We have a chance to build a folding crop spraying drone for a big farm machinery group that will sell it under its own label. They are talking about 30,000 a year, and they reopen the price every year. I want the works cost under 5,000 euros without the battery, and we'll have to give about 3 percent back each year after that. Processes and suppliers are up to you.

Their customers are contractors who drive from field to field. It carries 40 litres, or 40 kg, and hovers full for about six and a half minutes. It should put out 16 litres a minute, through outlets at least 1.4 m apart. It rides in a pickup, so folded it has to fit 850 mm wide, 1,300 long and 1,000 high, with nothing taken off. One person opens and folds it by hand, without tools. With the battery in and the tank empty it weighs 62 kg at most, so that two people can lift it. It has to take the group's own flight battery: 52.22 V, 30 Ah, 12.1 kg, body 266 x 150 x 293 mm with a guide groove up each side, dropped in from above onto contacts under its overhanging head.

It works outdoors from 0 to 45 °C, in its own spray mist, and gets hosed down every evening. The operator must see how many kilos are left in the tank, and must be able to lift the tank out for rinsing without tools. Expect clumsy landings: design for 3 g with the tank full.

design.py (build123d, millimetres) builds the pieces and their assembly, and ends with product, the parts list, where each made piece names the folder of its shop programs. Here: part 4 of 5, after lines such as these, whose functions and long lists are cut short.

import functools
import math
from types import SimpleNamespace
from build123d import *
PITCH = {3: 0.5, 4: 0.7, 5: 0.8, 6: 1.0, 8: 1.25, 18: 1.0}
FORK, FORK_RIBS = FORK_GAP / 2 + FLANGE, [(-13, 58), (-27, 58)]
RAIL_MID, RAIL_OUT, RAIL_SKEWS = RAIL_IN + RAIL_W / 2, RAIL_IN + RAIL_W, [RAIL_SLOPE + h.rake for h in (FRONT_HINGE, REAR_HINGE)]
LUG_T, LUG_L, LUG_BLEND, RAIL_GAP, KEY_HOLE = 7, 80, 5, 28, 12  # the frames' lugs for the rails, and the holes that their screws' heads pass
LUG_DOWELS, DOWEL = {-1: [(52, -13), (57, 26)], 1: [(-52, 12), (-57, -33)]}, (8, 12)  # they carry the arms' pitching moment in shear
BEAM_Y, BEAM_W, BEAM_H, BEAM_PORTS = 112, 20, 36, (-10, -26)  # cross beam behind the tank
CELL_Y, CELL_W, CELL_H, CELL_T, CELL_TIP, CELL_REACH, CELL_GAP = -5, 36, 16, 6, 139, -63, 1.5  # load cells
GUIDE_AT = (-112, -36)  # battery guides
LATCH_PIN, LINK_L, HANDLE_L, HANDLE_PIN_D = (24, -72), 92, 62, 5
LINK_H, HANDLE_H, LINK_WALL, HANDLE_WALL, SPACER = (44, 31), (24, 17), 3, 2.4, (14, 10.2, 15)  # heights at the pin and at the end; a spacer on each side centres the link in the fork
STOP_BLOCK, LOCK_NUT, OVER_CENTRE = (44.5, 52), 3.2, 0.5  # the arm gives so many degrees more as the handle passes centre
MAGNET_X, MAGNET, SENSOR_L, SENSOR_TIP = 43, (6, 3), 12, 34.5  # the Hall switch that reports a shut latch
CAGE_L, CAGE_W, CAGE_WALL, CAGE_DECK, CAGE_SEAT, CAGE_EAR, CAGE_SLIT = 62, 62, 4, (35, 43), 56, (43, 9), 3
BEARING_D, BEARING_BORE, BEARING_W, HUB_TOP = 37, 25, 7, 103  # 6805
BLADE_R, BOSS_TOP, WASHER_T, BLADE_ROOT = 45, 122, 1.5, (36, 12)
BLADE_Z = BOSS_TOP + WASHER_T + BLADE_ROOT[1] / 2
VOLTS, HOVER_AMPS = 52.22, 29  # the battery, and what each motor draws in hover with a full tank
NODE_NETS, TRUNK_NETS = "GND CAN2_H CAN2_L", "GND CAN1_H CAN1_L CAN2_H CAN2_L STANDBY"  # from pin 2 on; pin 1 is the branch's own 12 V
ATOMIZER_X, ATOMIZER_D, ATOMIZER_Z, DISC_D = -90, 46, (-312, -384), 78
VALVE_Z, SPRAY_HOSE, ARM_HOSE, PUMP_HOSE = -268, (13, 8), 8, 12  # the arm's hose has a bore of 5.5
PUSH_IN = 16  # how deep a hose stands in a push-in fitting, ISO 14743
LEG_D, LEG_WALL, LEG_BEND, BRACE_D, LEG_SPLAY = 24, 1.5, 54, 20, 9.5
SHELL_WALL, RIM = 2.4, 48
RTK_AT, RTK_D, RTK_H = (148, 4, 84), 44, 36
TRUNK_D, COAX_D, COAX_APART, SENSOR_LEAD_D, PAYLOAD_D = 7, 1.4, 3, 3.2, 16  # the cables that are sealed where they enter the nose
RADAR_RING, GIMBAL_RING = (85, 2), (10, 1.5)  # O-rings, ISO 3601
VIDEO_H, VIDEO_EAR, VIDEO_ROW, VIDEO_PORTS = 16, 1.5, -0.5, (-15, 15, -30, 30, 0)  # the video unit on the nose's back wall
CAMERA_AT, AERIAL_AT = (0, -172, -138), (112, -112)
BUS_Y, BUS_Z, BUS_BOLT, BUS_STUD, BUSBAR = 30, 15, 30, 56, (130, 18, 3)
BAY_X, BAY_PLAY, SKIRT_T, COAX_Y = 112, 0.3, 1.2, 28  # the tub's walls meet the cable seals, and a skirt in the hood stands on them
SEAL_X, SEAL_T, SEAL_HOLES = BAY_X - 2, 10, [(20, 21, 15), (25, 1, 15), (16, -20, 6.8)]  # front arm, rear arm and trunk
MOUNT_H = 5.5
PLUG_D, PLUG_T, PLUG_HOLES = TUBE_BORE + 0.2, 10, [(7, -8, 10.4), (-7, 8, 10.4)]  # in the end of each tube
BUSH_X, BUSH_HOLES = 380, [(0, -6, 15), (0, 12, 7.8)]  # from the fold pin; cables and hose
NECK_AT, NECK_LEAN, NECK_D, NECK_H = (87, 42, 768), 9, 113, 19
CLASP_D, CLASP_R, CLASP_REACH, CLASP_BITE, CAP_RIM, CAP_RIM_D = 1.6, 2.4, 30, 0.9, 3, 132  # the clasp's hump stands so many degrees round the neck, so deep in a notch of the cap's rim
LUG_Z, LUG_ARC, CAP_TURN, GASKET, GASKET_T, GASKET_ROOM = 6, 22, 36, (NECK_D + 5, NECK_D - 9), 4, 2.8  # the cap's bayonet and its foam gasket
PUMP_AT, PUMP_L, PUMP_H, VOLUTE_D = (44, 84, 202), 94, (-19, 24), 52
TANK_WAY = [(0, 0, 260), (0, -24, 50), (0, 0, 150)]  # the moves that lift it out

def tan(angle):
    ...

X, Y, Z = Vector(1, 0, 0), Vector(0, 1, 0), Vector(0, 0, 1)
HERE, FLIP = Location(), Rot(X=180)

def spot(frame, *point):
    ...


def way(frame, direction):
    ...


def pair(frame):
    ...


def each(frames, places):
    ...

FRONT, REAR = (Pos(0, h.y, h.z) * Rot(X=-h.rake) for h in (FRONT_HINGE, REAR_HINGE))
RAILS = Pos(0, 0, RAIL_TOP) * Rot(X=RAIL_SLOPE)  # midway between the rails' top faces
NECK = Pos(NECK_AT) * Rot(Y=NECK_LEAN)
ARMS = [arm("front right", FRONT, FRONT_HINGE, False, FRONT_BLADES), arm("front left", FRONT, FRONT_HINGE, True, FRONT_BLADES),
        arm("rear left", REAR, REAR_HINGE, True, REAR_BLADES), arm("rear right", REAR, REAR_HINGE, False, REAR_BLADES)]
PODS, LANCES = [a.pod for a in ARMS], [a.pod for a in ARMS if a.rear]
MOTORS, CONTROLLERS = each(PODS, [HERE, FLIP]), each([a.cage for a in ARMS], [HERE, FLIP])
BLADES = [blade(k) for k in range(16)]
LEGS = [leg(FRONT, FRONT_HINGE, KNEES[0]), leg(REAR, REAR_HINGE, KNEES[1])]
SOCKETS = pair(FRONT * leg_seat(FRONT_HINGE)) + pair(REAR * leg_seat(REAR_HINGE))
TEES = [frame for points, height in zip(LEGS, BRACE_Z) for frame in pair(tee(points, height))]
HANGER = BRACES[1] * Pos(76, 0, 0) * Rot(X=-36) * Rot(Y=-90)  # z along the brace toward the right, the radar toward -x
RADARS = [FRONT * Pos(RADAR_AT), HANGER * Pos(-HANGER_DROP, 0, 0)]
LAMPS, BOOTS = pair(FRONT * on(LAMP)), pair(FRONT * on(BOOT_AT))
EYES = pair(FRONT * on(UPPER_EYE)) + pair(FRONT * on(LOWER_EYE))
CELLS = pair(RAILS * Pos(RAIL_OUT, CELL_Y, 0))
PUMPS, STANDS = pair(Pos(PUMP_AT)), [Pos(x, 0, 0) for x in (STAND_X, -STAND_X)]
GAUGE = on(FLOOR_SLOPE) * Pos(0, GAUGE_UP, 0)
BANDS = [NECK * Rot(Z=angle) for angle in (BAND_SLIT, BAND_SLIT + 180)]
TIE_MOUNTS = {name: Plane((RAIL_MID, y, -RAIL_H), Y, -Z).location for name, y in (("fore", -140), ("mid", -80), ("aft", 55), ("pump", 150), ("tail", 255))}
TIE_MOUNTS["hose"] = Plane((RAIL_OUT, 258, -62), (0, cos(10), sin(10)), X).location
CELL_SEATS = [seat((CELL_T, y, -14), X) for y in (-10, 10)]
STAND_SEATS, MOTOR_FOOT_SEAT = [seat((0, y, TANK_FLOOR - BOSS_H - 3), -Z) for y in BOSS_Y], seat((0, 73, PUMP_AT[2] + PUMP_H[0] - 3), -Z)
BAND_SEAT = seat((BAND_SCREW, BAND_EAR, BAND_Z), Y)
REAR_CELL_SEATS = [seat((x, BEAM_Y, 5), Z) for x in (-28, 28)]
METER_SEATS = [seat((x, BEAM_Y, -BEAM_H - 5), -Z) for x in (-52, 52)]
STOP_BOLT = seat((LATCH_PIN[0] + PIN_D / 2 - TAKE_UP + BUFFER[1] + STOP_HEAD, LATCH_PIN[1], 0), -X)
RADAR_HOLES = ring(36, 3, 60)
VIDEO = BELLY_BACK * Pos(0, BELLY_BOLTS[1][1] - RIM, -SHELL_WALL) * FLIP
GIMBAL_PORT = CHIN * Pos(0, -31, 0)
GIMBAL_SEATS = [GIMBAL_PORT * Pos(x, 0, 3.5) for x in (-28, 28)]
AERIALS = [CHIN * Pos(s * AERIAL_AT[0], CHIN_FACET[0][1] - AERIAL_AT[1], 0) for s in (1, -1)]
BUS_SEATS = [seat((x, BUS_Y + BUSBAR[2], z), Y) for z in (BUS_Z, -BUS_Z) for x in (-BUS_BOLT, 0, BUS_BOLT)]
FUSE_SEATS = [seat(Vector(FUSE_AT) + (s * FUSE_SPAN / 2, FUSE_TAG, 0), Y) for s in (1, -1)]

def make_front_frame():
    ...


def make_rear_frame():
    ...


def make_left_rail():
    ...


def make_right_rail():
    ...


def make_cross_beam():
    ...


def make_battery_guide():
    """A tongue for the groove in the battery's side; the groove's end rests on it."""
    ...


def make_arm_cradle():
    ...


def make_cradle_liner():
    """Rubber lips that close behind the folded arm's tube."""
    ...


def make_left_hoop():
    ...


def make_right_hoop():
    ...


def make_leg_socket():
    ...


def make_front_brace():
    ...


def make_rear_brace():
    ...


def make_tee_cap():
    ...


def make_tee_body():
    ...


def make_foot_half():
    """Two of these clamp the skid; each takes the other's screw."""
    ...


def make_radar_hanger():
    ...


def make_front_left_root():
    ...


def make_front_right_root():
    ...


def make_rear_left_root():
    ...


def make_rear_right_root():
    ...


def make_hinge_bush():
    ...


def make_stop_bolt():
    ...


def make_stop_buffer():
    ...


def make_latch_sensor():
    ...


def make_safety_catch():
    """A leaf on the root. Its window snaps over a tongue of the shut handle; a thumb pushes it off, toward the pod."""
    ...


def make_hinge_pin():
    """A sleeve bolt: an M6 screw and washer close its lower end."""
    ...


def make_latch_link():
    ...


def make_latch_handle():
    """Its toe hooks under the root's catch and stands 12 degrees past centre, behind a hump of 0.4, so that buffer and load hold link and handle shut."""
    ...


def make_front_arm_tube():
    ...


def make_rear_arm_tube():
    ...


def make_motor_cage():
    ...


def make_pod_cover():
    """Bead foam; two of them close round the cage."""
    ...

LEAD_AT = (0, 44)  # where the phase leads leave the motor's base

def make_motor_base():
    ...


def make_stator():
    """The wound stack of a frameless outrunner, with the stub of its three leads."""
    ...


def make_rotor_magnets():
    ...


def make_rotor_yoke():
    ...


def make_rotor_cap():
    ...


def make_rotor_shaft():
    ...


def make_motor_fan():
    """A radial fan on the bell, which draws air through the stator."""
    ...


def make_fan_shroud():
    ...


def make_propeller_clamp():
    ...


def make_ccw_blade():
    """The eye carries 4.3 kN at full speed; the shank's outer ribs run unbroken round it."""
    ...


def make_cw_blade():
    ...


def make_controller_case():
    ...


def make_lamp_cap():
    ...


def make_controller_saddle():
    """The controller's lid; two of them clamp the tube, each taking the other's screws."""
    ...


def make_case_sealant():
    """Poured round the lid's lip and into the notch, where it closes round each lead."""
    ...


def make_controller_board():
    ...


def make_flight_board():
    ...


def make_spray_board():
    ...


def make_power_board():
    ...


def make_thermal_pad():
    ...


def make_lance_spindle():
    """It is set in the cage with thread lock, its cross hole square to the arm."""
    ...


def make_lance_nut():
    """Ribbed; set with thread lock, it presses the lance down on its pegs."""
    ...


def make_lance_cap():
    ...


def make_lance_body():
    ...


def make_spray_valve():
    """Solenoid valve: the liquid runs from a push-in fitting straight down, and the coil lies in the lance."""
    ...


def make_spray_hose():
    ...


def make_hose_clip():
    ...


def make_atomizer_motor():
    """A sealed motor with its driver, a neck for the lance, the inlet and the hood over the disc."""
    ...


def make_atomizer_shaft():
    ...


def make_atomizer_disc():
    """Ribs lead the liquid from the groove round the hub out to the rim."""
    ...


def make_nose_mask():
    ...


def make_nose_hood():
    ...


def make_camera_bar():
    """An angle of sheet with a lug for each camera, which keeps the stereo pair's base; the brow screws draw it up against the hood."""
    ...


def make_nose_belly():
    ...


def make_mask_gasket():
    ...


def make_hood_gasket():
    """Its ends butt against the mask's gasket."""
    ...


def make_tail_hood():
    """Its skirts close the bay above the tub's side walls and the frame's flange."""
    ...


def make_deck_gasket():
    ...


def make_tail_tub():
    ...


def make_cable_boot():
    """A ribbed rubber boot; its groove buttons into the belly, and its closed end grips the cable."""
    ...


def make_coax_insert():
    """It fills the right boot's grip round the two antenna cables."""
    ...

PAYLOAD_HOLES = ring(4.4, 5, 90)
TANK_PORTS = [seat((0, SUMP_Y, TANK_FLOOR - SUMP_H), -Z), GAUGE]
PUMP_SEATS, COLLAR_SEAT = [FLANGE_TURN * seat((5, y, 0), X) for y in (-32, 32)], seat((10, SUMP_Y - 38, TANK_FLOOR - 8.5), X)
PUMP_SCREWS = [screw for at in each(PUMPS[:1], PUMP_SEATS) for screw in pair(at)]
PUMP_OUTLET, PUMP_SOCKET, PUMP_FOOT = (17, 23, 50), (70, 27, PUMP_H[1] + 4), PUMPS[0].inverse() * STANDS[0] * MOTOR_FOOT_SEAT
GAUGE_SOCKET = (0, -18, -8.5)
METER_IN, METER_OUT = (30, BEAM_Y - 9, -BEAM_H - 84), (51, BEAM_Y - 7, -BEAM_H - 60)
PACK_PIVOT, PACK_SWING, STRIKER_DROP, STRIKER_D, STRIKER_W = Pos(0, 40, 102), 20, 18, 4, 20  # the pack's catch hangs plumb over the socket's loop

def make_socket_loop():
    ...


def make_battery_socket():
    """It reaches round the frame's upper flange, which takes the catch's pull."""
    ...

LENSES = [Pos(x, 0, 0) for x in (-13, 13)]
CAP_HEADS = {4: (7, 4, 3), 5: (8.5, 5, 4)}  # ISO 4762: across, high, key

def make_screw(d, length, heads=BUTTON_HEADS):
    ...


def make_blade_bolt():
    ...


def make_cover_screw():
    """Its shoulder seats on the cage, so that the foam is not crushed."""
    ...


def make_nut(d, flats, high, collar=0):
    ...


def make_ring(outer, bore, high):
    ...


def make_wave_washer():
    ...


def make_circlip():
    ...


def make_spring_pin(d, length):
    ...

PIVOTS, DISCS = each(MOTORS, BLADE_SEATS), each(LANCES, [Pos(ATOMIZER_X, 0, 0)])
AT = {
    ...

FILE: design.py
    "Battery": [REAR],
    "Battery catch": [REAR * PACK_PIVOT],
    "Tank": [HERE],
    "Tank cap": [NECK],
    "Neck band": BANDS,
    "Band clasp": BANDS[:1],
    "Band screw": [BANDS[0] * BAND_SEAT * Pos(0, 0, CLASP_D), BANDS[1] * BAND_SEAT],
    "Tie mount": [at for mount in TIE_MOUNTS.values() for at in pair(RAILS * mount)],
    "Cap gasket": [NECK * Pos(0, 0, NECK_H + GASKET_ROOM)],
    "Vent valve": [NECK],
    "Sump strainer": [HERE],
    "Collar screw": [COLLAR_SEAT],
    "Tank boss": STANDS,
    "Pump stand": STANDS,
    "Stand screw": each(STANDS, STAND_SEATS),
    "Pump foot screw": each(STANDS, [MOTOR_FOOT_SEAT]),
    "Left pump": [PUMPS[0]],
    "Left impeller": [PUMPS[0]],
    "Right pump": [PUMPS[1]],
    "Right impeller": [PUMPS[1]],
    "Pump screw": PUMP_SCREWS,
    "Level sensor": [GAUGE * FLIP],
    "Tank grommet": TANK_PORTS,
    "Tank strap": [HERE],
    "Flow meter": [RAILS],
    "Meter screw": each([RAILS], METER_SEATS + REAR_CELL_SEATS),
    "Left load cell": CELLS[:1],
    "Right load cell": CELLS[1:],
    "Rear load cell": [RAILS],
    "Cell screw": each(CELLS, CELL_SEATS),
    "Radar base": RADARS,
    "Radome": RADARS,
    "Radar screw": [at * Pos(x, y, -wall) * FLIP for at, wall in zip(RADARS, (SHELL_WALL, 3)) for x, y in RADAR_HOLES],
    "Radar seal": [RADARS[0] * Pos(0, 0, RADAR_RING[1] * 3 / 8)],
    "RTK antenna": pair(REAR * Pos(RTK_AT)),
    "Radio aerial": each([FRONT], AERIALS),
    "Antenna nut": each(pair(REAR * Pos(RTK_AT)) + each([FRONT], AERIALS), [Pos(0, 0, -SHELL_WALL) * FLIP]),
    "Vision camera": EYES,
    "Video unit": [FRONT * VIDEO],
    "Twin lamp": LAMPS,
    "Lamp reflector": each(LAMPS, LENSES),
    "Gimbal mount": [FRONT],
    "Pilot camera": [FRONT * Pos(CAMERA_AT)],
    "Gimbal screw": each([FRONT], GIMBAL_SEATS),
    "Gimbal seal": [FRONT * GIMBAL_PORT * Pos(0, 0, GIMBAL_RING[1] * 3 / 8)],
}


def nth(name, group=0, count=1):
    """The copies of a piece that belong to one arm, motor or blade."""
    return [f"{name}-{group * count + k + 1}" for k in range(count)]


def one(name, group=0):
    return f"{name}-{group + 1}"


def every(*names):
    return [copy for name in names for copy in nth(name, 0, len(AT[name]))]


def share(groups, group, *names):
    return [copy for name in names for copy in nth(name, group, len(AT[name]) // groups)]


def where(copy):
    name, _, number = copy.rpartition("-")
    return AT[name][int(number) - 1]


def thread(d, start, end, male=False, pitch=None):
    return {"male": male, "d": d, "pitch": pitch or PITCH[d], "from": start, "to": end}


def seat_threads(seats, d, start, end):
    return [thread(d, spot(at, 0, 0, -start), spot(at, 0, 0, -end)) for at in seats]


ROOT_OF = [f"{a.name.capitalize()} root-1" for a in ARMS]
TUBE_OF = every("Front arm tube", "Rear arm tube")
BLADE_OF = [one("CCW blade" if b.hand > 0 else "CW blade", sum(o.hand == b.hand for o in BLADES[:k])) for k, b in enumerate(BLADES)]
ROTORS = [f"{a.name} {level} rotor" for a in ARMS for level in ("upper", "lower")]
BLADE_JOINTS = [f"{rotor} blade {k}" for rotor in ROTORS for k in (1, 2)]
SIDES = ("left", "right")
PUMP_OF = [every(f"{side.title()} pump", f"{side.title()} impeller") for side in SIDES]
CELL_OF = every("Left load cell", "Right load cell")
LINK_FREE, HANDLE_FREE, HANDLE_CENTRE, LINK_RANGE, HANDLE_RANGE, BLADE_OVER = 22, -52, -12, {False: [-118.5, 22.8], True: [-116.5, 9]}, [-108.8, 0], 115.3
RELEASED = {f"{a.name} latch": -a.hinge.parked - LINK_FREE for a in ARMS}
UNFOLDED = {f"{a.name} fold": abs(a.hinge.swing) for a in ARMS[::-1]}
SQUEEZED = {name: angle + OVER_CENTRE for name, angle in UNFOLDED.items()} | {f"{a.name} handle": HANDLE_CENTRE for a in ARMS} | {f"{a.name} latch": -a.hinge.parked - 1.6 * OVER_CENTRE for a in ARMS}
TURNED_OUT = {f"{a.name} lower rotor": -50 * a.sign for a in ARMS if a.rear}
REAR_OPEN = {f"{a.name} fold": abs(a.hinge.swing) for a in ARMS if a.rear}
LATCHED = {f"{a.name} latch": -a.hinge.parked for a in ARMS}
SPREAD = {name: abs(b.spread) for name, b in zip(BLADE_JOINTS, BLADES)}


def bodies():
    found = {"airframe": ["Front frame-1"]}
    for k, a in enumerate(ARMS):
        found[f"{a.name} arm"] = [ROOT_OF[k], TUBE_OF[k]] + share(
            4, k, "Root screw", "Hinge bush", "Stop bolt", "Stop buffer", "Stop nut", "Safety catch", "Catch screw", "Latch sensor",
            "Tube plug", "Cable bush", "Motor cage", "Cage screw", "Clock screw", "Pod cover", "Cover screw", "Motor base", "Motor screw", "Bearing outer ring", "Stator", "Controller saddle",
            "Saddle screw", "Controller case", "Case screw", "Controller board", "Thermal pad", "Controller screw", "Lamp cap", "Case sealant")
        if a.rear:
            found[f"{a.name} arm"] += share(2, k - 2, "Lance spindle", "Lance nut", "Lance cap", "Lance body", "Lance screw", "Spray valve", "Spray hose", "Hose clip", "Atomizer motor", "Atomizer screw")
        found[f"{a.name} latch"] = share(4, k, "Latch link", "Handle pin")
        found[f"{a.name} handle"] = share(4, k, "Latch handle", "Latch magnet")
    for k, rotor in enumerate(ROTORS):
        found[rotor] = share(8, k, "Rotor cap", "Rotor yoke", "Rotor magnets", "Rotor shaft", "Bearing inner ring", "Circlip", "Motor fan", "Fan shroud", "Fan screw",
                             "Propeller clamp", "Clamp screw", "Blade washer", "Wave washer", "Blade bolt")
    found |= {name: [copy] for name, copy in zip(BLADE_JOINTS, BLADE_OF)}
    for k, side in enumerate(SIDES):
        found |= {f"{side} disc": share(2, k, "Atomizer shaft", "Atomizer disc", "Disc screw"), f"{side} impeller": PUMP_OF[k][1:]}
    return found | {"camera": ["Pilot camera-1"], "battery": ["Battery-1"], "battery catch": ["Battery catch-1"], "filler cap": every("Tank cap", "Cap gasket", "Vent valve")}


def joins():
    found = []
    for k in range(4):
        hoop = ("Left hoop-1", "Right hoop-1")[k % 2]
        found += [[TUBE_OF[k], ROOT_OF[k], "glue"], [one("Motor cage", k), TUBE_OF[k], "clamp"], [one("Handle pin", k), one("Latch link", k), "press"],
                  [one("Tube plug", k), TUBE_OF[k], "press"], [one("Cable bush", k), TUBE_OF[k], "press"], [one("Latch magnet", k), one("Latch handle", k), "glue"],
                  [one("Cradle liner", k), one("Arm cradle", k), "glue"], [one("Vision camera", k), ("Nose hood-1", "Nose mask-1")[k // 2], "glue"],
                  [one("Lamp reflector", k), one("Twin lamp", k // 2), "glue"], [one("Hose clip", k), one("Spray hose", k // 2), "clamp"]]
        found += [[half, tube, "clamp"] for half in share(4, k, "Tee cap", "Tee body") for tube in (hoop, ("Front brace-1", "Rear brace-1")[k // 2])]
        found += [[half, hoop, "clamp"] for half in nth("Foot half", k, 2)] + [[bush, ROOT_OF[k], "press"] for bush in nth("Hinge bush", k, 2)]
    for k in range(8):
        found += [[one(a, k), one(b, k), how] for a, b, how in (
            ("Stator", "Motor base", "glue"), ("Rotor magnets", "Rotor yoke", "glue"), ("Rotor yoke", "Rotor cap", "glue"), ("Rotor shaft", "Rotor cap", "press"),
            ("Circlip", "Rotor shaft", "snap"), ("Fan shroud", "Motor fan", "weld"), ("Lamp cap", "Controller case", "glue"), ("Case sealant", "Controller case", "glue"),
            ("Thermal pad", "Controller case", "glue"))]  # the weld is ultrasonic, and the pad sticks by its own tack
        found += [[one("Controller saddle", k), TUBE_OF[k // 2], "clamp"]]
        found += [[copy, one(holder, k), "press"] for race, holder in (("Bearing outer ring", "Motor base"), ("Bearing inner ring", "Rotor shaft")) for copy in nth(race, k, 2)]
    for k in range(2):
        found += [[half, one("Lance spindle", k), "clamp"] for half in share(2, k, "Lance cap", "Lance body")]
        found += [[half, one("Atomizer motor", k), "clamp"] for half in share(2, k, "Lance cap", "Lance body")]
        found += [[one("Spray hose", k), end, "press"] for end in share(2, k, "Spray valve", "Atomizer motor")]
        found += [[one("Lance spindle", k), locked, "glue"] for locked in (one("Lance nut", k), one("Motor cage", k + 2))]  # threads set with thread lock
        found += [[one("Twin lamp", k), "Nose mask-1", "glue"], [one("Cable boot", k), "Nose belly-1", "snap"], [one("Vision camera", k), "Camera bar-1", "glue"],
                  [one("Cable seal", k), "Rear frame-1", "glue"], [one("Tank grommet", k), "Tank-1", "snap"], [one("Tank boss", k), "Tank-1", "weld"], [one("Neck band", k), "Tank-1", "clamp"]]
    found += [[dowel, holder, "press"] for k, dowel in enumerate(every("Rail dowel")) for holder in (("Front frame-1", "Rear frame-1")[k // 4], ("Left rail-1", "Right rail-1")[k % 2])]
    found += [["Tank-1", cell, "rests"] for cell in CELL_OF + ["Rear load cell-1"]] + [[bush, "Tail tub-1", "snap"] for bush in every("Tub grommet")]
    found += [[mount, ("Left rail-1", "Right rail-1")[k % 2], "glue"] for k, mount in enumerate(every("Tie mount"))]
    return found + [["Port grommet-1", "Nose belly-1", "snap"], ["Mask gasket-1", "Nose mask-1", "glue"], ["Hood gasket-1", "Nose belly-1", "glue"], ["Coax insert-1", "Cable boot-2", "press"],
                    ["Sump strainer-1", "Tank-1", "clamp"], ["Sump strainer-1", "Tank grommet-1", "press"], ["Level sensor-1", "Tank grommet-2", "press"],
                    ["Vent valve-1", "Tank cap-1", "snap"], ["Cap gasket-1", "Tank cap-1", "press"], ["Nose vent-1", "Nose belly-1", "glue"],
                    ["Tank strap-1", "Left hoop-1", "clamp"], ["Tank strap-1", "Right hoop-1", "clamp"]]


def joint(name, parent, child, frame, axis=Z, kind="hinge", **more):
    return {"name": name, "type": kind, "on": parent, "moves": child, "at": frame.position, "axis": way(frame, axis), **more}


def same_side(a, pose):
    """The part of a pose that lies on an arm's side of the aircraft."""
    return {name: value for name, value in pose.items() if ("left" in name) == a.left}


def joints():
    """The rear arms open first, their lower blades turned outward; then the front arms; then the blades are spread."""
    found = []
    for k, a in enumerate(ARMS):
        found += [joint(f"{a.name} fold", "airframe", f"{a.name} arm", a.pin, Z * a.sign * a.hinge.out, range=[0, abs(a.hinge.swing) + OVER_CENTRE],
                        after=same_side(a, RELEASED | TURNED_OUT | ({} if a.rear else REAR_OPEN)), holds_by=[one("Cradle liner", k), TUBE_OF[k]]),  # folded; spread, the latch holds it
                  joint(f"{a.name} latch", "airframe", f"{a.name} latch", a.link, range=LINK_RANGE[a.rear], holds_by="hand"),
                  joint(f"{a.name} handle", f"{a.name} latch", f"{a.name} handle", a.handle, range=HANDLE_RANGE, holds_by=[one("Handle pin", k), one("Latch handle", k)])]
    found += [joint(rotor, f"{ARMS[k // 2].name} arm", rotor, PODS[k // 2] * Pos(0, 0, (-1) ** k * BLADE_Z),
                    after=same_side(ARMS[k // 2], LATCHED | UNFOLDED) | {name: SPREAD[name] for name in BLADE_JOINTS[2 * k:2 * k + 2]}) for k, rotor in enumerate(ROTORS)]
    found += [joint(name, ROTORS[b.rotor], name, b.at, Z * math.copysign(1, b.spread), range=[0, abs(b.spread) + BLADE_OVER],
                    after=same_side(ARMS[k // 4], LATCHED | UNFOLDED), holds_by=[one("Blade washer", 2 * k + 1), BLADE_OF[k]])
              for k, (name, b) in enumerate(zip(BLADE_JOINTS, BLADES))]
    for k, side in enumerate(SIDES):
        found += [joint(f"{side} atomizer", f"rear {side} arm", f"{side} disc", DISCS[k] * Pos(0, 0, ATOMIZER_Z[1])), joint(f"{side} pump", "airframe", f"{side} impeller", PUMPS[k], X)]
    return found + [joint("camera tilt", "airframe", "camera", where("Pilot camera-1"), X, range=[-15, 90]),
                    joint("battery", "airframe", "battery", REAR * Pos(0, *GUIDE_AT), kind="slide", range=[0, 320], comes_out=True, after={"battery catch": PACK_SWING},
                          holds_by="hand"),  # it is lowered by its handle until it stands on the guides, and the catch then keeps it down
                    joint("battery catch", "battery", "battery catch", REAR * PACK_PIVOT, X, range=[0, PACK_SWING], holds_by=["Battery catch-1", "Battery-1"]),
                    joint("filler cap", "airframe", "filler cap", NECK, kind="turn-slide", range={"turn": [0, CAP_TURN], "slide": [0, 5]}, after={"filler cap.turn": CAP_TURN},
                          lifts_off=True, holds_by="hand")]  # the clasp keeps it shut, and it lifts right off once the arms are spread


def drives():
    """Lift motors: 48 rpm/V on 52.22 V, 0.2 N m/A; 38 A without a break, and 75 A for seconds, under the controller's limit of 77 A."""
    found = [{"joint": rotor, "by": share(8, k, "Stator", "Rotor magnets"), "rated": 7.5, "peak": 15, "speed": 15000} for k, rotor in enumerate(ROTORS)]
    for k, side in enumerate(SIDES):
        found += [{"joint": f"{side} atomizer", "by": share(2, k, "Atomizer motor", "Atomizer shaft"), "rated": 0.07, "peak": 0.15, "speed": 72000},
                  {"joint": f"{side} pump", "by": PUMP_OF[k], "rated": 0.14, "peak": 0.3, "speed": 54000}]
    return found + [{"joint": "camera tilt", "by": ["Gimbal mount-1", "Pilot camera-1"], "rated": 0.02, "peak": 0.05, "speed": 60}]


def put(copies, frame=HERE, direction=Z, travel=60, **more):
    return [{"put": [copies] if isinstance(copies, str) else copies, "from": way(frame, direction), "travel": travel, **more}]


def fit(copies, direction=Z, travel=45):
    """Each copy comes along a direction of its own frame; screws that come the same way share a step."""
    steps = []
    for copy in copies:
        step = put(copy, where(copy), direction, travel)[0]
        alike = [s for s in steps if (s["from"] - step["from"]).length < 1e-6 and s["put"][0].split("-")[0] == copy.split("-")[0]]
        alike[0]["put"].append(copy) if alike else steps.append(step)
    return steps


def group(name, first, steps):
    return [{"group": name, "steps": [{"put": [first] if isinstance(first, str) else first}] + steps}]


def motor_order(k):
    own = functools.partial(share, 8, k)
    bell = group(f"bell {k + 1}", one("Rotor cap", k), fit(own("Rotor shaft"), Z, 75) + fit(own("Rotor yoke", "Rotor magnets"), -Z) + fit(own("Motor fan", "Fan screw")) + fit(own("Fan shroud"), -Z, 65))
    steps = [s for n, side in ((2 * k, -Z), (2 * k + 1, Z)) for s in put(share(16, n, "Bearing outer ring", "Bearing inner ring"), MOTORS[k], side, 25)]
    steps += fit(own("Stator"), Z, 60) + put(f"@bell {k + 1}", MOTORS[k], Z, 70) + fit(own("Circlip"), -Z, 15)
    return bell + group(f"motor {k + 1}", one("Motor base", k), steps)


def controller_order(k):
    own = functools.partial(share, 8, k)
    return group(f"controller {k + 1}", one("Controller case", k), fit(own("Lamp cap"), Y) + fit(own("Thermal pad", "Controller board", "Controller screw")))


def arm_order(k):
    a, own, both = ARMS[k], functools.partial(share, 4, k), (2 * k + 1, 2 * k)
    steps = fit(own("Hinge bush"), Z, 12) + fit(own("Stop nut"), Z, 6) + put(own("Stop bolt", "Stop buffer"), a.knuckle * STOP_BOLT, Z, 15) + fit(own("Safety catch", "Catch screw"), Z, 10)
    steps += fit([TUBE_OF[k]], X, 110) + fit(own("Root screw", "Latch sensor")) + fit(own("Cable bush"), X, a.hinge.length) + fit(own("Motor cage", "Tube plug"), X, 70) + fit(own("Clock screw", "Cage screw"), Z, 70)
    steps += fit(nth("Lance spindle", k - 2), -Z) if a.rear else []
    for m in both:
        steps += put(f"@motor {m + 1}", MOTORS[m], Z, 170) + fit(share(8, m, "Motor screw")) + fit(nth("Controller saddle", m), Y)
    steps += fit(own("Saddle screw"))
    for m in both:
        steps += put(f"@propeller {m + 1}", MOTORS[m], Z, 100) + fit(share(8, m, "Clamp screw"))
    found = [s for m in both for s in motor_order(m) + controller_order(m) + propeller_order(m)] + group(f"arm {k + 1}", ROOT_OF[k], steps)
    found += put(f"@arm {k + 1}", a.pin, X, 300) + fit(nth("Hinge pin", 2 * k), Z, 92)
    found += group(f"latch {k + 1}", one("Latch link", k), fit(own("Latch handle"), X) + fit(own("Handle pin", "Latch magnet"))) + put(f"@latch {k + 1}", a.link, X if a.rear else -Y, 50)
    found += put(own("Link spacer"), a.link, X if a.rear else -Y, 50)
    return found + fit(nth("Hinge pin", 2 * k + 1), Z, 92) + fit(own("Hinge washer"), -Z, 10) + fit(own("Hinge screw"), Z, 20)


def lance_order(k):
    own = functools.partial(share, 2, k)
    return (fit(own("Lance nut"), -Z, 60) + fit(own("Lance body"), -Y) + fit(own("Spray valve", "Atomizer motor", "Lance cap"), Y, 60) + fit(own("Lance screw", "Atomizer screw"))
            + [{"put": [copy], "in_place": "threaded"} for copy in own("Spray hose", "Hose clip")] + fit(own("Atomizer shaft", "Atomizer disc"), -Z) + fit(own("Disc screw")))


def propeller_order(k):
    """Washers and blades are strung on the clamp's bolts, and the propeller goes on while the arm is on the bench."""
    own = functools.partial(share, 8, k)
    washers = own("Blade washer")
    stack = [step for layer in (own("Wave washer"), washers[1::2], BLADE_OF[2 * k:2 * k + 2], washers[::2]) for step in put(layer, MOTORS[k], -Z, 35)]
    return group(f"propeller {k + 1}", own("Propeller clamp"), fit(own("Blade bolt")) + stack)


def tank_order():
    """The tank is fitted out on the bench, and lowered in whole: a little ahead of its place until the pumps have passed the cross beam."""
    pumps = put(PUMP_OF[0], PUMPS[0], X) + put(PUMP_OF[1], PUMPS[1], X)
    pumps += [{"put": [copy], "path": [way(at, Z * 15), at.position - (at.position.X, *PUMP_AT[1:])]} for copy, at in zip(every("Pump screw"), PUMP_SCREWS)]
    steps = fit(every("Tank boss"), -Z) + fit(every("Tank grommet")) + fit(["Level sensor-1"], -Z, 310) + put("@pumps", HERE, -Z) + fit(["Collar screw-1"])
    steps += fit(every("Pump stand"), -Z, 60) + fit(every("Stand screw", "Pump foot screw"))
    steps += fit(every("Neck band"), Y, 70) + fit(["Band clasp-1"], Y + X, 15) + fit(every("Band screw"), Z, 15)
    return group("pumps", "Sump strainer-1", pumps) + group("tank", "Tank-1", steps) + [{"put": ["@tank"], "path": TANK_WAY}]


def order():
    steps = [{"put": ["Front frame-1"]}] + put("Left rail-1", HERE, X) + put("Right rail-1", HERE, -X) + put("Rear frame-1", REAR, Y, 90) + fit(["Cross beam-1"])
    steps += fit(every("Rail dowel"), Z, 20) + fit(every("Rail screw with thread lock", "Beam screw", "Tie mount")) + fit(every("Battery guide"), -X) + fit(every("Guide screw")) + fit(every("Arm cradle"), X) + fit(every("Cradle screw")) + fit(every("Cradle liner"), X)
    for k, hoop in enumerate(every("Left hoop", "Right hoop")):
        steps += group(f"gear {k + 1}", hoop, fit(every("Leg socket")[k::2], Z, 60)) + put(f"@gear {k + 1}", HERE, -Z)
    steps += fit(every("Socket screw"), Z, 70) + fit(nth("Leg bolt", 0, 4) + nth("Leg nut", 0, 4))
    steps += fit(every("Foot half"), Y) + fit(every("Foot screw")) + fit(["Tee body-1", "Tee body-3"], -Y) + fit(["Tee cap-2", "Tee cap-4"], Y)
    steps += group("rear radar", "Radar hanger-1", put(["Radar base-2", "Radome-2"], HANGER) + fit(nth("Radar screw", 1, 3)) + put("Rear brace-1", HERE, -X, 270) + fit(["Leg bolt-5", "Leg nut-5"]))
    steps += put("Front brace-1", TEES[0], Y) + put("@rear radar", TEES[2], Y)
    steps += fit(["Tee cap-1", "Tee cap-3"], Y) + fit(["Tee body-2", "Tee body-4"], -Y) + fit(every("Tee screw"))
    steps += group("socket", every("Battery socket", "Socket loop"), fit(every("Feed fuse"), Y) + fit(every("Busbar") + every("Socket bolt")[2:] + every("Terminal screw", "Terminal nut", "Fuse screw", "Deck gasket")))
    steps += put("@socket", REAR, Y) + fit(every("Socket bolt")[:2]) + fit(every("Cable seal"), Y)
    steps += group("tail", "Tail tub-1", fit(every("Tub grommet"), Z, 6) + fit(["Power board-1"] + nth("Board screw", 2, 4), Z, 120)) + put("@tail", REAR, -Z, 110) + fit(every("Tub screw"))
    steps += put("Nose belly-1", FRONT, -Y) + fit(every("Video unit", "Belly screw", "Nose vent")) + fit(every("Cable boot", "Port grommet"), Z, 6) + fit(["Coax insert-1"], -Z, 8) + fit(["Flight board-1", "Spray board-1"] + nth("Board screw", 0, 8), Z, 130)
    steps += fit(every("Radio aerial") + nth("Antenna nut", 1, 2), Z, 15) + fit(every("Hood gasket", "Gimbal seal"), Z, 20)
    steps += put(["Gimbal mount-1", "Pilot camera-1"], FRONT, -Z, 20) + fit(every("Gimbal screw"), Z, 15)
    steps += fit(["Flow meter-1"], -Z) + fit(["Rear load cell-1"] + every("Meter screw"), Z, 42)
    steps += fit(CELL_OF, X) + fit(every("Cell screw"), Z, 55) + tank_order()
    for k in range(4):
        steps += arm_order(k)
        for m in (2 * k + 1, 2 * k):
            steps += put(f"@controller {m + 1}", CONTROLLERS[m], Y, 22)
            steps += [{"put": [copy], "path": [way(CONTROLLERS[m], Y * 12), way(CONTROLLERS[m], Z * s * 50)]} for copy, s in zip(share(8, m, "Case screw"), (-1, 1))]
            steps += [{"put": nth("Case sealant", m), "in_place": "poured"}]
    for k in range(4):
        steps += fit(share(4, k, "Pod cover"), Y, 30) + fit(share(4, k, "Cover screw"), Z, 40)
    steps += lance_order(0) + lance_order(1)
    steps += group("hood", "Nose hood-1", fit(["Radar seal-1"]) + put(["Radar base-1", "Radome-1"], FRONT) + fit(nth("Radar screw", 0, 3)) + fit(["Camera bar-1"], -Z)
                   + fit(every("Brow washer", "Brow screw", "Brow nut") + nth("Vision camera", 0, 2))) + put("@hood", FRONT, -Y + Z * 0.4, 60)
    steps += group("mask", "Nose mask-1", fit(every("Twin lamp", "Lamp reflector", "Mask gasket") + nth("Vision camera", 1, 2))) + put("@mask", FRONT, -Y)
    steps += group("tail hood", "Tail hood-1", fit(every("RTK antenna") + nth("Antenna nut", 0, 2))) + put("@tail hood", REAR)
    steps += fit(every("Hood screw", "Deck screw", "Mask screw"), Z, 15)
    steps += [{"put": ["Tank strap-1"], "in_place": "threaded"}]
    return steps + group("cap", "Tank cap-1", fit(["Cap gasket-1"], -Z) + fit(["Vent valve-1"])) + put("@cap", NECK, turn={"at": NECK.position, "axis": way(NECK, Z), "angle": CAP_TURN}) + put(every("Battery", "Battery catch"), REAR, Z, 330, aside={"Battery catch-1": way(REAR, Y * 6)})


# Wiring
# 52 V  battery -> blade socket -> busbars. The battery's button and protection switch it; the motors are stopped by radio.
#       Each arm: 16 mm2, 58 A in hover and 154 A for seconds, spliced to AWG10 for its two controllers, which drive the motors without sensors.
#       Power board, behind a 15 A fuse on the socket: two pumps (fuses 5 A, J9 and J10) and two atomizers (fuses 3.15 A, J7 and J8), each with a speed line.
# 12 V  power board, 7 A: two valves (switched, J7 and J8), rear radar (J4), and by the trunk (J2) the nose. Every load has a resettable fuse.
#       Spray board: front radar, lamps (switched), flow meter. Flight board: gimbal, and the video unit, which feeds the four vision cameras by their coax.
# 12 V  standby, 1 A, from a converter and a fuse of its own: by the trunk to the flight board's logic alone.
# 3.3 V on each board: logic, receivers, radios, load cells, level sensor and latch sensors.
# CAN1 joins the flight board and the eight controllers; the upper ones report their arm's latch. CAN2 joins the boards, the battery and the sensors.

SIGNS = (1, -1)
NODE_CORES, TRUNK_CORES, CELL_CORES = NODE_NETS.split(), TRUNK_NETS.split(), ["EXCITE", "GND", "WEIGH_N", "WEIGH_P"]
COLOURS, COAX = ("red", "black", "yellow", "green", "white", "blue", "orange"), {"kind": "coax", "d": COAX_D}


def sided(frame, sign=1):
    """Points and directions of the left side, or mirrored for the right."""
    return (lambda x, y, z: spot(frame, sign * x, y, z)), (lambda x, y, z: way(frame, Vector(sign * x, y, z).normalized()))


def plug(board_name, ref, **more):
    return {"board": f"{board_name} board-1", "ref": ref, "fitted_in_place": True, "keyed": "by lead length and coloured housings", **more}


def lead(copy, point, out, by="lead", **more):
    return {"on": copy, "by": by, "at": spot(where(copy), point), "out": way(where(copy), out), **more}


def pushed_in(copy, mouth, out):
    """A hose's end, on the stop of a push-in fitting."""
    return lead(copy, Vector(mouth) - out * PUSH_IN, out, "fitting")


def cable(nets, amps, size=0.14, d=3.4):
    return {"kind": f"{len(nets)}x{size} twisted cable", "d": d, "cores": [[net, str(k + 1), str(k + 1), COLOURS[k], amps if k < 2 else 0.05] for k, net in enumerate(nets)]}


def single(name, after, socket, end, route, line, holds=None):
    return {"name": name, "after": after, "ends": {"a": socket, "b": end}, "holds": holds or {}, "runs": [["a", *route, "b"]], "cables": [{**line, "from": "a", "to": "b"}]}


def bush_grip(k, number):
    bush = one("Cable bush", k)
    return {"by": bush, "at": spot(where(bush), 0, *BUSH_HOLES[number][:2]), "along": way(where(bush), X)}

def arm_harness(k):
    """From the busbars round the fold and through the tube; the tube's bore takes up the slack of the spread arm.
    It is spliced on the bench and drawn into the bare tube with its bush; the tube's plug is threaded on after it."""
    a, side, hung = ARMS[k], int(not ARMS[k].left), one("Hinge screw", 2 * k + 1)
    (tail, toward), (nose, _), (rail, _) = (sided(frame, a.sign) for frame in (REAR, FRONT, RAILS))
    name = "LR"[side]
    ends = {"board": plug("Power", f"J{(7 if a.rear else 5) + side}", after=hung), "latch": lead(one("Latch sensor", k), (0, 0, -SENSOR_L), -Z),
            "splice": {"by": "splice", "body": f"{a.name} arm", "at": spot(a.cage, -110, 0, 0), "along": way(a.cage, X), "row": way(a.cage, Y)}}
    holds = {"seal": {"by": one("Cable seal", side), "at": tail(SEAL_X, *SEAL_HOLES[a.rear][:2]), "along": toward(1, 0, 0), "after": hung}, "bush": bush_grip(k, 0)}
    for pole, z, rise in (("plus", BUS_Z, -0.4 if a.rear else 0.1), ("minus", -BUS_Z, 0.4 if a.rear else 0.7)):
        x, y = (BUS_BOLT, BUS_Y + BUSBAR[2]) if a.rear else (BUS_STUD, BUS_Y)
        ends[pole] = {"on": one("Busbar", z < 0), "by": "ring M5", "at": tail(x, y, z), "out": toward(1, 0, rise), "row": toward(0, 1 if a.rear else -1, 0), "after": hung}
    if a.rear:
        runs = [["plus", 72, "seal"], ["minus", 72, "seal"], ["board", 105, tail(60, 58, -12), tail(85, 36, -4), "seal"],
                {"via": ["seal", 510, tail(150, 29, 3), tail(195, 34, 7), tail(220, 12, 7), "bush"], "cover": "braid"}, {"via": ["bush", 356, "splice"], "cover": "ties"}]
    else:
        holds["mouth"] = {"by": "glue", "on": f"{SIDES[side].title()} rail-1", "at": nose(RAIL_MID + 0.5, RAIL_GAP + 6, 9), "along": way(FRONT, -Y), "after": hung}
        runs = [["plus", 44, "seal"], ["minus", 58, "seal"], ["board", 135, tail(55, 52, 0), tail(66, 44, 24), tail(90, 24, 22), "seal"],
                {"via": ["seal", 608, tail(148, 13, 13), tail(RAIL_MID, -20, 3), tail(RAIL_MID, -60, -7), rail(RAIL_MID, 112, -42), nose(RAIL_MID, 60, 10), "mouth"], "cover": "ties"},
                {"via": ["mouth", 507, nose(163, -16, 9), nose(190, -32, 7), nose(216, -14, 7), "bush"], "cover": "braid"}, {"via": ["bush", 241, "splice"], "cover": "ties"}]
    wires = [["VBAT", "plus.1", "splice.1", "16 mm2 silicone red", 2 * HOVER_AMPS], ["GND", "minus.1", "splice.2", "16 mm2 silicone black", 2 * HOVER_AMPS],
             *([net, f"latch.{n + 1}", f"bus{2 * k}.{n + 3}", f"AWG26 silicone {colour}", 0.01] for n, (net, colour) in enumerate((("+3V3", "red"), ("GND", "black"), ("LATCH", "white"))))]
    runs += [["latch", 260, "bush"]]
    can = {"kind": "2x0.14 twisted screened robot cable", "d": 3, "from": "board", "to": "splice", "cores": [["CAN1_H", "1", "3", "yellow", 0.05], ["CAN1_L", "2", "4", "green", 0.05]]}
    for n in (2 * k, 2 * k + 1):
        at, grip, pads, bus = functools.partial(spot, CONTROLLERS[n]), f"grip{n}", f"pads{n}", f"bus{n}"
        ends |= {end: {"board": one("Controller board", n), "ref": ref, "out": way(a.cage, X), "fitted_in_place": True, "keyed": "by the side that its lead reaches"} for end, ref in ((pads, "J1"), (bus, "J3"))}
        holds[grip] = {"by": one("Tube plug", k), "at": at((CAGE_L - PLUG_T) / 2, *PLUG_HOLES[0][:2]), "along": way(a.cage, X)}
        runs += [["splice", 140, grip], [grip, 192, at(54, 28, -12), at(30, 49, -16), at(-20, 44, -16), pads],
                 {"via": [grip, 169, at(46, 22, -20), at(30, 38, -25), at(-40, 40, -21), bus], "cover": "twisted"}]
        wires += [["VBAT", "splice.1", f"{pads}.1", "AWG10 silicone red", HOVER_AMPS], ["GND", "splice.2", f"{pads}.2", "AWG10 silicone black", HOVER_AMPS],
                  ["CAN1_H", "splice.3", f"{bus}.1", "AWG26 silicone yellow", 0.05], ["CAN1_L", "splice.4", f"{bus}.2", "AWG26 silicone green", 0.05]]
    if a.rear:
        at, atomizer = functools.partial(spot, a.pod), one("Atomizer motor", side)
        ends |= {"valve": lead(one("Spray valve", side), (-24, 0, VALVE_Z - 1), Z, "solder", after=atomizer), "disc": lead(atomizer, (ATOMIZER_X, 0, -322), Z, "solder", after=atomizer)}
        holds["lance"] = {"by": "glue", "on": one("Lance body", side), "at": at(-28, -13, -228), "along": way(a.pod, (-0.6, 0, -0.8))}
        runs += [{"via": ["splice", 335, at(-30, 0, -14), at(-4.5, 0, -36), at(-4.5, 0, -204), "lance"], "cover": "tape"}, ["lance", 47, "valve"], ["lance", 125, at(-70, -4, -272), "disc"]]
        wires += [[net, f"board.{pin + 3}", end, f"AWG22 silicone {colour}", amps] for pin, (net, end, colour, amps) in enumerate((
            (f"COIL_{name}", "valve.1", "orange", 0.5), (f"VALVE_{name}", "valve.2", "blue", 0.5), (f"DISC_{name}", "disc.1", "red", 1.9), ("GND", "disc.2", "black", 1.9),
            (f"SPIN_{name}", "disc.3", "white", 0.01)))]
    return {"name": f"{a.name} arm", "after": one("Cable bush", k), "ends": ends, "holds": holds, "runs": runs, "wires": wires, "cables": [can]}


def motor_leads(k):
    at = functools.partial(spot, CONTROLLERS[k])
    return {"name": f"{ROTORS[k]} leads", "after": one("Hinge screw", k | 1),
            "ends": {"pads": {"board": one("Controller board", k), "ref": "J2", "out": way(CONTROLLERS[k], X)},
                     "motor": lead(one("Stator", k), (*LEAD_AT, CAGE_SEAT), -Z, row=way(MOTORS[k], X), pitch=5.4)},
            "runs": [["pads", 112, at(-35, 48, 19), at(-8, 48, 28), "motor"]],
            "wires": [[f"PHASE_{phase}", f"pads.{n + 1}", f"motor.{n + 1}", "AWG10 silicone black", 1.3 * HOVER_AMPS] for n, phase in enumerate("ABC")]}


def rail_tie(side, name, d):
    mount = one("Tie mount", 2 * list(TIE_MOUNTS).index(name) + side)
    return {"tie": mount, "at": spot(where(mount), 0, 0, MOUNT_H + d / 2 + 0.1), "along": way(where(mount), X)}


def tub_grip(number):
    bush = one("Tub grommet", number)
    return {"by": bush, "at": spot(where(bush), 0, 0, -SHELL_WALL / 2), "along": way(where(bush), Z)}


def boot_grip(copy, aside=0):
    return {"by": copy, "at": spot(where(copy), aside, 0, -SHELL_WALL), "along": way(where(copy), -Z)}


def spray_lines(side):
    """A pump's cable and its hose to the flow meter, which are pulled off to lift the tank out; and the hose from the meter to the valve."""
    s, a, word = SIGNS[side], ARMS[2 + side], SIDES[side]
    (tail, _), (rail, _), pump, name = sided(REAR, s), sided(RAILS, s), PUMP_OF[side][0], "LR"[side]
    socket, spout = ((x, s * y, z) for x, y, z in (PUMP_SOCKET, PUMP_OUTLET))
    inlet, outlet = (pushed_in("Flow meter-1", (s * x, y, z), out) for (x, y, z), out in ((METER_IN, -Z), (METER_OUT, X * s)))
    return [single(f"{word} pump", "@tank", plug("Power", f"J{9 + side}"), lead(pump, socket, Z, "M12 3", keyed="by the side that its lead reaches"),
                   [125, tail(55, 80, -8), "floor", 175, tail(92, 32, -90), tail(118, -12, -80), tail(150, -36, -60), "aft", 107, "fore", 280, Vector(s * 135, 118, 440)],
                   cable([f"PUMP_{name}", "GND", f"FLOW_{name}"], 2.9, 0.5, 5.1), {"floor": tub_grip(side), "aft": rail_tie(side, "tail", 5.1), "fore": rail_tie(side, "pump", 5.1)}),
            single(f"{word} pump hose", "@tank", pushed_in(pump, spout, Z), inlet, [254, Vector(s * 62, 108, 350)], {"kind": "black PU hose", "d": PUMP_HOSE}),
            single(f"{word} arm hose", one("Spray valve", side), outlet, pushed_in(one("Spray valve", side), (0, 0, -221), Z),
                   [284, rail(130, 110, -98), rail(177, 155, -92), "tie", 538, tail(173, 0, -14), tail(196, 34, -12), tail(224, 10, -12), "bush", 721,
                    spot(a.cage, -110, 0, 16), spot(a.pod, -30, 0, 13), spot(a.pod, 1, 0, -30), spot(a.pod, 2, 0, -190)],
                   {"kind": "black PU hose", "d": ARM_HOSE}, {"tie": rail_tie(side, "hose", ARM_HOSE), "bush": bush_grip(2 + side, 1)})]


def along_rail(sign):
    """From the tail through a rail and a boot into the nose."""
    (tail, _), (nose, _), (rail, _), boot = sided(REAR, sign), sided(FRONT, sign), sided(RAILS, sign), BOOTS[sign < 0]
    return [tail(148, 9, -17), tail(RAIL_MID, -20, -16), tail(RAIL_MID + 2, -60, -22), rail(RAIL_MID, 112, -62), nose(RAIL_MID + 3, 58, -6), nose(RAIL_MID + 3, 12, -16),
            nose(150, -28, -27), spot(boot, 0, 0, 44)]


def tail_harnesses():
    at, toward = sided(REAR)
    lugs = {"plus": ("Feed fuse-1", FUSE_SEATS[0], -1), "minus": ("Busbar-2", BUS_SEATS[4], 1)}
    feed = {"name": "power board feed", "after": "Tub screw-2", "runs": [["plus", 90, at(14, 75, 5), "board"], ["minus", 90, at(0, 60, 1), "board"]],
            "ends": {"board": plug("Power", "J1")} | {pole: {"on": copy, "by": "ring M5", "at": at(*screw.position), "out": toward(0, 0, up), "row": toward(0, 1, 0)} for pole, (copy, screw, up) in lugs.items()},
            "wires": [["VBAT", "plus.1", "board.1", "AWG16 silicone red", 11.5], ["GND", "minus.1", "board.2", "AWG16 silicone black", 11.5]]}
    leg, beside = LEGS[1], LEG_D / 2 + 2.7
    return [feed, single("battery data", "Tub screw-2", plug("Power", "J3"), lead("Battery socket-1", (-15, BUS_Y, 0), Y), [65], cable(NODE_CORES[1:], 0.05, d=3)),
            single("trunk", "Board screw-8", plug("Power", "J2"), plug("Spray", "J1"), [123, at(48, 52, -4), at(85, 24, -18), "seal", 760, *along_rail(1), "nose", 72, spot(BOOTS[0], 0, 9, -32)],
                    cable(["+12V", *TRUNK_CORES], 4.3, 0.75, TRUNK_D), {"seal": {"by": "Cable seal-1", "at": at(SEAL_X, *SEAL_HOLES[2][:2]), "along": X}, "nose": boot_grip("Cable boot-1")}),
            single("rear radar", "Tub screw-2", plug("Power", "J4"), lead("Radar base-2", (0, 0, 0), -Z), [135, at(45, 106, -22), at(80, 84, -28), "floor", 95, "leg", 141, "knee", 185, Vector(145, 385, 265), RADARS[1].position + X * 35],
                    cable(["RADAR", *NODE_CORES], 1, d=5), {"floor": tub_grip(2), "leg": {"tie": "Left hoop-1", "at": spot(SOCKETS[2], -beside, 0, -80), "along": way(SOCKETS[2], -Z)},
                                                     "knee": {"tie": "Left hoop-1", "at": spot(TEES[2], 50 * tan(LEG_SPLAY) + beside, 0, 50), "along": (leg[2] - leg[1]).normalized()}})]


def antenna_harness():
    """The two cables are taped together from the tail through the right rail, and part again in the boot."""
    at, _ = sided(REAR)
    *led, mouth = along_rail(-1)
    ends, holds = {}, {"tail": {"by": "tape", "on": "Rear frame-1", "at": at(-88, 3.4, -26), "along": -X}, "fork": {"at": mouth, "along": way(BOOTS[1], -Z)}}
    runs = [{"via": ["tail", 740, at(-SEAL_X, *SEAL_HOLES[2][:2]), *led, "fork"], "cover": "tape"}]
    crossings = ([315, at(80, 45, 48), at(45, 72, 45), at(-50, 66, 30), at(-70, 46, -26), at(-66, 18, -28)], [175, at(-82, 50, 42), at(-74, 52, -20), at(-70, 18, -26)])
    for k, (s, crossing, last) in enumerate(zip(SIGNS, crossings, (50, 65))):
        ends |= {f"antenna{k}": lead(one("RTK antenna", k), (0, 0, -10), -Z, "U.FL", exit=way(REAR, Y)),
                 f"board{k}": plug("Flight", f"J{5 + k}", exit=way(FRONT, Y), keyed="by coloured sleeves")}
        holds |= {f"skirt{k}": {"by": "tape", "on": "Rear frame-1", "at": at(s * (BAY_X - 1), COAX_Y, FORK + 0.6), "along": X * -s}, f"nose{k}": boot_grip("Coax insert-1", s * COAX_APART / 2)}
        runs += [[f"antenna{k}", 95, at(s * 150, 40, 56), f"skirt{k}", *crossing, "tail"], ["fork", 47, f"nose{k}", last, f"board{k}"]]
    return {"name": "RTK antennas", "after": "Board screw-8", "ends": ends, "holds": holds, "runs": runs, "cables": [{**COAX, "from": f"antenna{k}", "to": f"board{k}"} for k in range(2)]}


def nose_harnesses():
    at, _ = sided(FRONT)
    link = {"name": "board link", "after": "Board screw-8", "ends": {"a": plug("Spray", "J2"), "b": plug("Flight", "J1")}, "runs": [["a", 50, at(0, -132, -38), "b"]],
            "wires": [[net, f"a.{k + 1}", f"b.{k + 1}", f"AWG24 {COLOURS[k]}", 1.7 if k < 2 else 0.3] for k, net in enumerate(["FLIGHT>+12V", *TRUNK_CORES])]}
    found = [single("front radar", "Gimbal screw-2", plug("Spray", "J4"), lead("Radar base-1", (0, 0, 0), -Z), [195], cable(["RADAR", *NODE_CORES], 1))]
    cameras = [lead(copy, (0, 0, -12), -Z) for copy in every("Vision camera")] + [lead("Gimbal mount-1", spot(GIMBAL_PORT, 2.4, 0, 0), Z)]
    for k, (camera, x) in enumerate(zip(cameras, VIDEO_PORTS)):
        route = [245, at(SIGNS[k % 2] * 90, -150, -10), at(SIGNS[k % 2] * 112, -182, -50)] if k in (2, 3) else [210] if k < 2 else [195, at(4, -172, -30)]
        found += [single(f"camera {k + 1}", "Gimbal screw-2", lead("Video unit-1", (x, VIDEO_ROW, VIDEO_H), Z, "SMA", keyed="by coloured sleeves", fitted_in_place=True), camera, route, COAX)]
    for k, side in enumerate(SIDES):
        found += [single(f"{side} lamp", "Gimbal screw-2", plug("Spray", f"J{7 + k}"), lead(one("Twin lamp", k), (0, 0, -12), -Z), [175 + 45 * k], cable(["LAMP_" + "LR"[k] + end for end in ("_FEED", "")], 0.83, d=3)),
                  single(f"{side} aerial", "Gimbal screw-2", plug("Flight", f"J{8 - k}", exit=X * SIGNS[k]), lead(one("Radio aerial", k), (0, 0, -9), -Z),
                         [155 - 70 * k, at(SIGNS[k] * 85, -108, -48)], COAX)]
    return found + [link, single("gimbal", "Gimbal screw-2", plug("Flight", "J2"), lead("Gimbal mount-1", spot(GIMBAL_PORT, -1.4, 0, 0), Z), [80, at(-8, -178, -40)], cable(["GIMBAL", *NODE_CORES], 0.35)),
                    single("video unit", "Gimbal screw-2", plug("Flight", "J3"), lead("Video unit-1", (0, VIDEO_ROW + 26, VIDEO_H), Z), [90], cable(["VIDEO", *NODE_CORES], 1))]


def tank_harness():
    """It stays on the airframe; the level sensor's plug is pulled to lift the tank out."""
    port = where("Port grommet-1")
    ends = {"level": lead("Level sensor-1", GAUGE_SOCKET, -Y, "M8 3"), "beam0": lead("Rear load cell-1", (36, BEAM_Y + 1, 2.5), X), "beam1": lead("Flow meter-1", (-42, BEAM_Y - 6, -BEAM_H - 26), -X)}
    holds = {"fork": {"at": spot(port, 0, -26, 32), "along": way(port, -Y)}}
    runs = [["fork", 252, Vector(0, -222, 350), Vector(0, -208, 296), Vector(0, -160, 278), "level"]]
    for k, s in enumerate(SIGNS):
        rail, _ = sided(RAILS, s)
        ends[f"cell{k}"] = lead(CELL_OF[k], (CELL_T / 2, s * 14, -22), -Z)
        holds |= {f"{name}{k}": rail_tie(k, name, count * SENSOR_LEAD_D) for name, count in (("fore", 2), ("mid", 2), ("aft", 1))}
        runs += [["fork", 275, Vector(s * 50, -228, 386), Vector(s * 140, -198, 411), Vector(s * 154, -160, 431), f"fore{k}", 61, f"mid{k}"], [f"mid{k}", 140, rail(161, -14, -81), rail(171, 8, -64), f"cell{k}"],
                 [f"mid{k}", 137, f"aft{k}", (240, 160)[k], rail(146, 98, -80), *([rail(110, 108, -70)] if k else [rail(134, 124, -50), rail(128, 127, -8), rail(100, 116, 6)]), f"beam{k}"]]
    sensors = [("J3", "beam1", ["METER", *NODE_CORES]), ("J9", "cell0", CELL_CORES), ("J10", "cell1", CELL_CORES), ("J11", "beam0", CELL_CORES), ("J12", "level", ["+3V3", "GND", "LEVEL"])]
    for (ref, _, _), (x, y), (inside, outside) in zip(sensors, PAYLOAD_HOLES, ((76, 49), (85, 47), (81, 43), (98, 43), (90, 47))):
        ends[ref], holds[f"port {ref}"] = plug("Spray", ref), {"by": "Port grommet-1", "at": spot(port, x, y, -SHELL_WALL / 2), "along": way(port, Z)}
        runs += [[ref, inside, f"port {ref}", outside, "fork"]]
    return {"name": "tank sensors", "after": "@tank", "ends": ends, "holds": holds, "runs": runs,
            "cables": [{**cable(nets, 0.1, d=SENSOR_LEAD_D), "from": ref, "to": end} for ref, end, nets in sensors]}


def harnesses():
    return [*map(arm_harness, range(4)), *map(motor_leads, range(8)), *spray_lines(0), *spray_lines(1), *tail_harnesses(), antenna_harness(), *nose_harnesses(), tank_harness()]


if __name__ == "__main__":
    assembly = Compound(children=[
        *each(AT["Front frame"], [make_front_frame()]),  # Front frame
        *each(AT["Rear frame"], [make_rear_frame()]),  # Rear frame
        *each(AT["Left rail"], [make_left_rail()]),  # Left rail
        *each(AT["Right rail"], [make_right_rail()]),  # Right rail
        *each(AT["Cross beam"], [make_cross_beam()]),  # Cross beam
        *each(AT["Rail screw with thread lock"], [make_screw(6, 10)]),  # Rail screw with thread lock
        *each(AT["Rail dowel"], [make_spring_pin(*DOWEL)]),  # Rail dowel
        *each(AT["Beam screw"], [make_screw(5, 12)]),  # Beam screw
        *each(AT["Battery guide"], [make_battery_guide()]),  # Battery guide
        *each(AT["Guide screw"], [make_screw(4, 8)]),  # Guide screw
        *each(AT["Arm cradle"], [make_arm_cradle()]),  # Arm cradle
        *each(AT["Cradle liner"], [make_cradle_liner()]),  # Cradle liner
        *each(AT["Cradle screw"], [make_screw(4, 8)]),  # Cradle screw
        *each(AT["Left hoop"], [make_left_hoop()]),  # Left hoop
        *each(AT["Right hoop"], [make_right_hoop()]),  # Right hoop
        *each(AT["Leg socket"], [make_leg_socket()]),  # Leg socket
        *each(AT["Socket screw"], [make_screw(5, 12, CAP_HEADS)]),  # Socket screw
        *each(AT["Leg bolt"], [make_screw(5, 40)]),  # Leg bolt
        *each(AT["Leg nut"], [make_nut(5, 8, 4.7, 1.5)]),  # Leg nut
        *each(AT["Front brace"], [make_front_brace()]),  # Front brace
        *each(AT["Rear brace"], [make_rear_brace()]),  # Rear brace
        *each(AT["Tee cap"], [make_tee_cap()]),  # Tee cap
        *each(AT["Tee body"], [make_tee_body()]),  # Tee body
        *each(AT["Tee screw"], [make_screw(3.5, 13)]),  # Tee screw
        *each(AT["Foot half"], [make_foot_half()]),  # Foot half
        *each(AT["Foot screw"], [make_screw(2.9, 9.5)]),  # Foot screw
        *each(AT["Radar hanger"], [make_radar_hanger()]),  # Radar hanger
        *each(AT["Front right root"], [make_front_right_root()]),  # Front right root
        *each(AT["Front left root"], [make_front_left_root()]),  # Front left root
        *each(AT["Rear left root"], [make_rear_left_root()]),  # Rear left root
        *each(AT["Rear right root"], [make_rear_right_root()]),  # Rear right root
        *each(AT["Hinge pin"], [make_hinge_pin()]),  # Hinge pin
        *each(AT["Hinge washer"], [make_ring(18, 6.4, 1.6)]),  # Hinge washer
        *each(AT["Hinge screw"], [make_screw(6, 12)]),  # Hinge screw
        *each(AT["Hinge bush"], [make_hinge_bush()]),  # Hinge bush
        *each(AT["Latch link"], [make_latch_link()]),  # Latch link
        *each(AT["Link spacer"], [make_ring(*SPACER)]),  # Link spacer
        *each(AT["Latch handle"], [make_latch_handle()]),  # Latch handle
        *each(AT["Handle pin"], [make_spring_pin(HANDLE_PIN_D, 32)]),  # Handle pin
        *each(AT["Stop bolt"], [make_stop_bolt()]),  # Stop bolt
        *each(AT["Stop buffer"], [make_stop_buffer()]),  # Stop buffer
        *each(AT["Stop nut"], [make_nut(6, 10, LOCK_NUT)]),  # Stop nut
        *each(AT["Safety catch"], [make_safety_catch()]),  # Safety catch
        *each(AT["Catch screw"], [make_screw(4, 6)]),  # Catch screw
        *each(AT["Latch magnet"], [make_ring(MAGNET[0], 0, MAGNET[1])]),  # Latch magnet
        *each(AT["Latch sensor"], [make_latch_sensor()]),  # Latch sensor
        *each(AT["Front arm tube"], [make_front_arm_tube()]),  # Front arm tube
        *each(AT["Rear arm tube"], [make_rear_arm_tube()]),  # Rear arm tube
        *each(AT["Root screw"], [make_screw(5, 8)]),  # Root screw
        *each(AT["Motor cage"], [make_motor_cage()]),  # Motor cage
        *each(AT["Cage screw"], [make_screw(5, 20, CAP_HEADS)]),  # Cage screw
        *each(AT["Clock screw"], [make_screw(5, 8)]),  # Clock screw
        *each(AT["Pod cover"], [make_pod_cover()]),  # Pod cover
        *each(AT["Cover screw"], [make_cover_screw()]),  # Cover screw
        *each(AT["Motor base"], [make_motor_base()]),  # Motor base
        *each(AT["Motor screw"], [make_screw(5, 12, CAP_HEADS)]),  # Motor screw
        *each(AT["Bearing outer ring"], [make_ring(BEARING_D, 28.9, BEARING_W)]),  # Bearing outer ring
        *each(AT["Bearing inner ring"], [make_ring(28.8, BEARING_BORE, BEARING_W)]),  # Bearing inner ring
        *each(AT["Stator"], [make_stator()]),  # Stator
        *each(AT["Rotor magnets"], [make_rotor_magnets()]),  # Rotor magnets
        *each(AT["Rotor yoke"], [make_rotor_yoke()]),  # Rotor yoke
        *each(AT["Rotor cap"], [make_rotor_cap()]),  # Rotor cap
        *each(AT["Rotor shaft"], [make_rotor_shaft()]),  # Rotor shaft
        *each(AT["Circlip"], [make_circlip()]),  # Circlip
        *each(AT["Motor fan"], [make_motor_fan()]),  # Motor fan
        *each(AT["Fan shroud"], [make_fan_shroud()]),  # Fan shroud
        *each(AT["Fan screw"], [make_screw(3, 6)]),  # Fan screw
        *each(AT["Propeller clamp"], [make_propeller_clamp()]),  # Propeller clamp
        *each(AT["Clamp screw"], [make_screw(4, 30, CAP_HEADS)]),  # Clamp screw
        *each(AT["CCW blade"], [make_ccw_blade()]),  # CCW blade
        *each(AT["CW blade"], [make_cw_blade()]),  # CW blade
        *each(AT["Blade washer"], [make_ring(20, 10.5, WASHER_T)]),  # Blade washer
        *each(AT["Wave washer"], [make_wave_washer()]),  # Wave washer
        *each(AT["Blade bolt"], [make_blade_bolt()]),  # Blade bolt
        *each(AT["Controller saddle"], [make_controller_saddle()]),  # Controller saddle
        *each(AT["Saddle screw"], [make_screw(3.5, 13)]),  # Saddle screw
        *each(AT["Controller case"], [make_controller_case()]),  # Controller case
        *each(AT["Case screw"], [make_screw(2.9, 9.5)]),  # Case screw
        *each(AT["Controller board"], [make_controller_board()]),  # Controller board
        *each(AT["Thermal pad"], [make_thermal_pad()]),  # Thermal pad
        *each(AT["Controller screw"], [make_screw(3, 6)]),  # Controller screw
        *each(AT["Lamp cap"], [make_lamp_cap()]),  # Lamp cap
        *each(AT["Case sealant"], [make_case_sealant()]),  # Case sealant
        *each(AT["Lance spindle"], [make_lance_spindle()]),  # Lance spindle
        *each(AT["Lance nut"], [make_lance_nut()]),  # Lance nut
        *each(AT["Lance cap"], [make_lance_cap()]),  # Lance cap
        *each(AT["Lance body"], [make_lance_body()]),  # Lance body
        *each(AT["Lance screw"], [make_screw(2.9, 9.5)]),  # Lance screw
        *each(AT["Spray valve"], [make_spray_valve()]),  # Spray valve
        *each(AT["Spray hose"], [make_spray_hose()]),  # Spray hose
        *each(AT["Hose clip"], [make_hose_clip()]),  # Hose clip
        *each(AT["Atomizer motor"], [make_atomizer_motor()]),  # Atomizer motor
        *each(AT["Atomizer screw"], [make_screw(3, 6)]),  # Atomizer screw
        *each(AT["Atomizer shaft"], [make_atomizer_shaft()]),  # Atomizer shaft
        *each(AT["Atomizer disc"], [make_atomizer_disc()]),  # Atomizer disc
        *each(AT["Disc screw"], [make_screw(3, 6)]),  # Disc screw
        *each(AT["Nose mask"], [make_nose_mask()]),  # Nose mask
        *each(AT["Nose hood"], [make_nose_hood()]),  # Nose hood
        *each(AT["Nose belly"], [make_nose_belly()]),  # Nose belly
        *each(AT["Mask gasket"], [make_mask_gasket()]),  # Mask gasket
        *each(AT["Hood gasket"], [make_hood_gasket()]),  # Hood gasket
        *each(AT["Tail hood"], [make_tail_hood()]),  # Tail hood
        *each(AT["Tail tub"], [make_tail_tub()]),  # Tail tub
        *each(AT["Mask screw"], [make_screw(2.9, 9.5)]),  # Mask screw
        *each(AT["Hood screw"], [make_screw(2.9, 9.5)]),  # Hood screw
        *each(AT["Brow screw"], [make_screw(3, 25)]),  # Brow screw
        *each(AT["Brow washer"], [make_ring(7, 3.2, 0.5)]),  # Brow washer
        *each(AT["Brow nut"], [make_nut(3, 5.5, 2.4, 1.5)]),  # Brow nut
        *each(AT["Camera bar"], [make_camera_bar()]),  # Camera bar
        *each(AT["Belly screw"], [make_screw(4, 12)]),  # Belly screw
        *each(AT["Tub screw"], [make_screw(5, 10, CAP_HEADS)]),  # Tub screw
        *each(AT["Deck gasket"], [make_deck_gasket()]),  # Deck gasket
        *each(AT["Deck screw"], [make_screw(4, 10)]),  # Deck screw
        *each(AT["Cable boot"], [make_cable_boot()]),  # Cable boot
        *each(AT["Coax insert"], [make_coax_insert()]),  # Coax insert
        *each(AT["Flight board"], [make_flight_board()]),  # Flight board
        *each(AT["Spray board"], [make_spray_board()]),  # Spray board
        *each(AT["Power board"], [make_power_board()]),  # Power board
        *each(AT["Board screw"], [make_screw(2.9, 8)]),  # Board screw
        *each(AT["Battery socket"], [make_battery_socket()]),  # Battery socket
        *each(AT["Socket loop"], [make_socket_loop()]),  # Socket loop
        *each(AT["Socket bolt"], [make_screw(5, 10, CAP_HEADS)]),  # Socket bolt
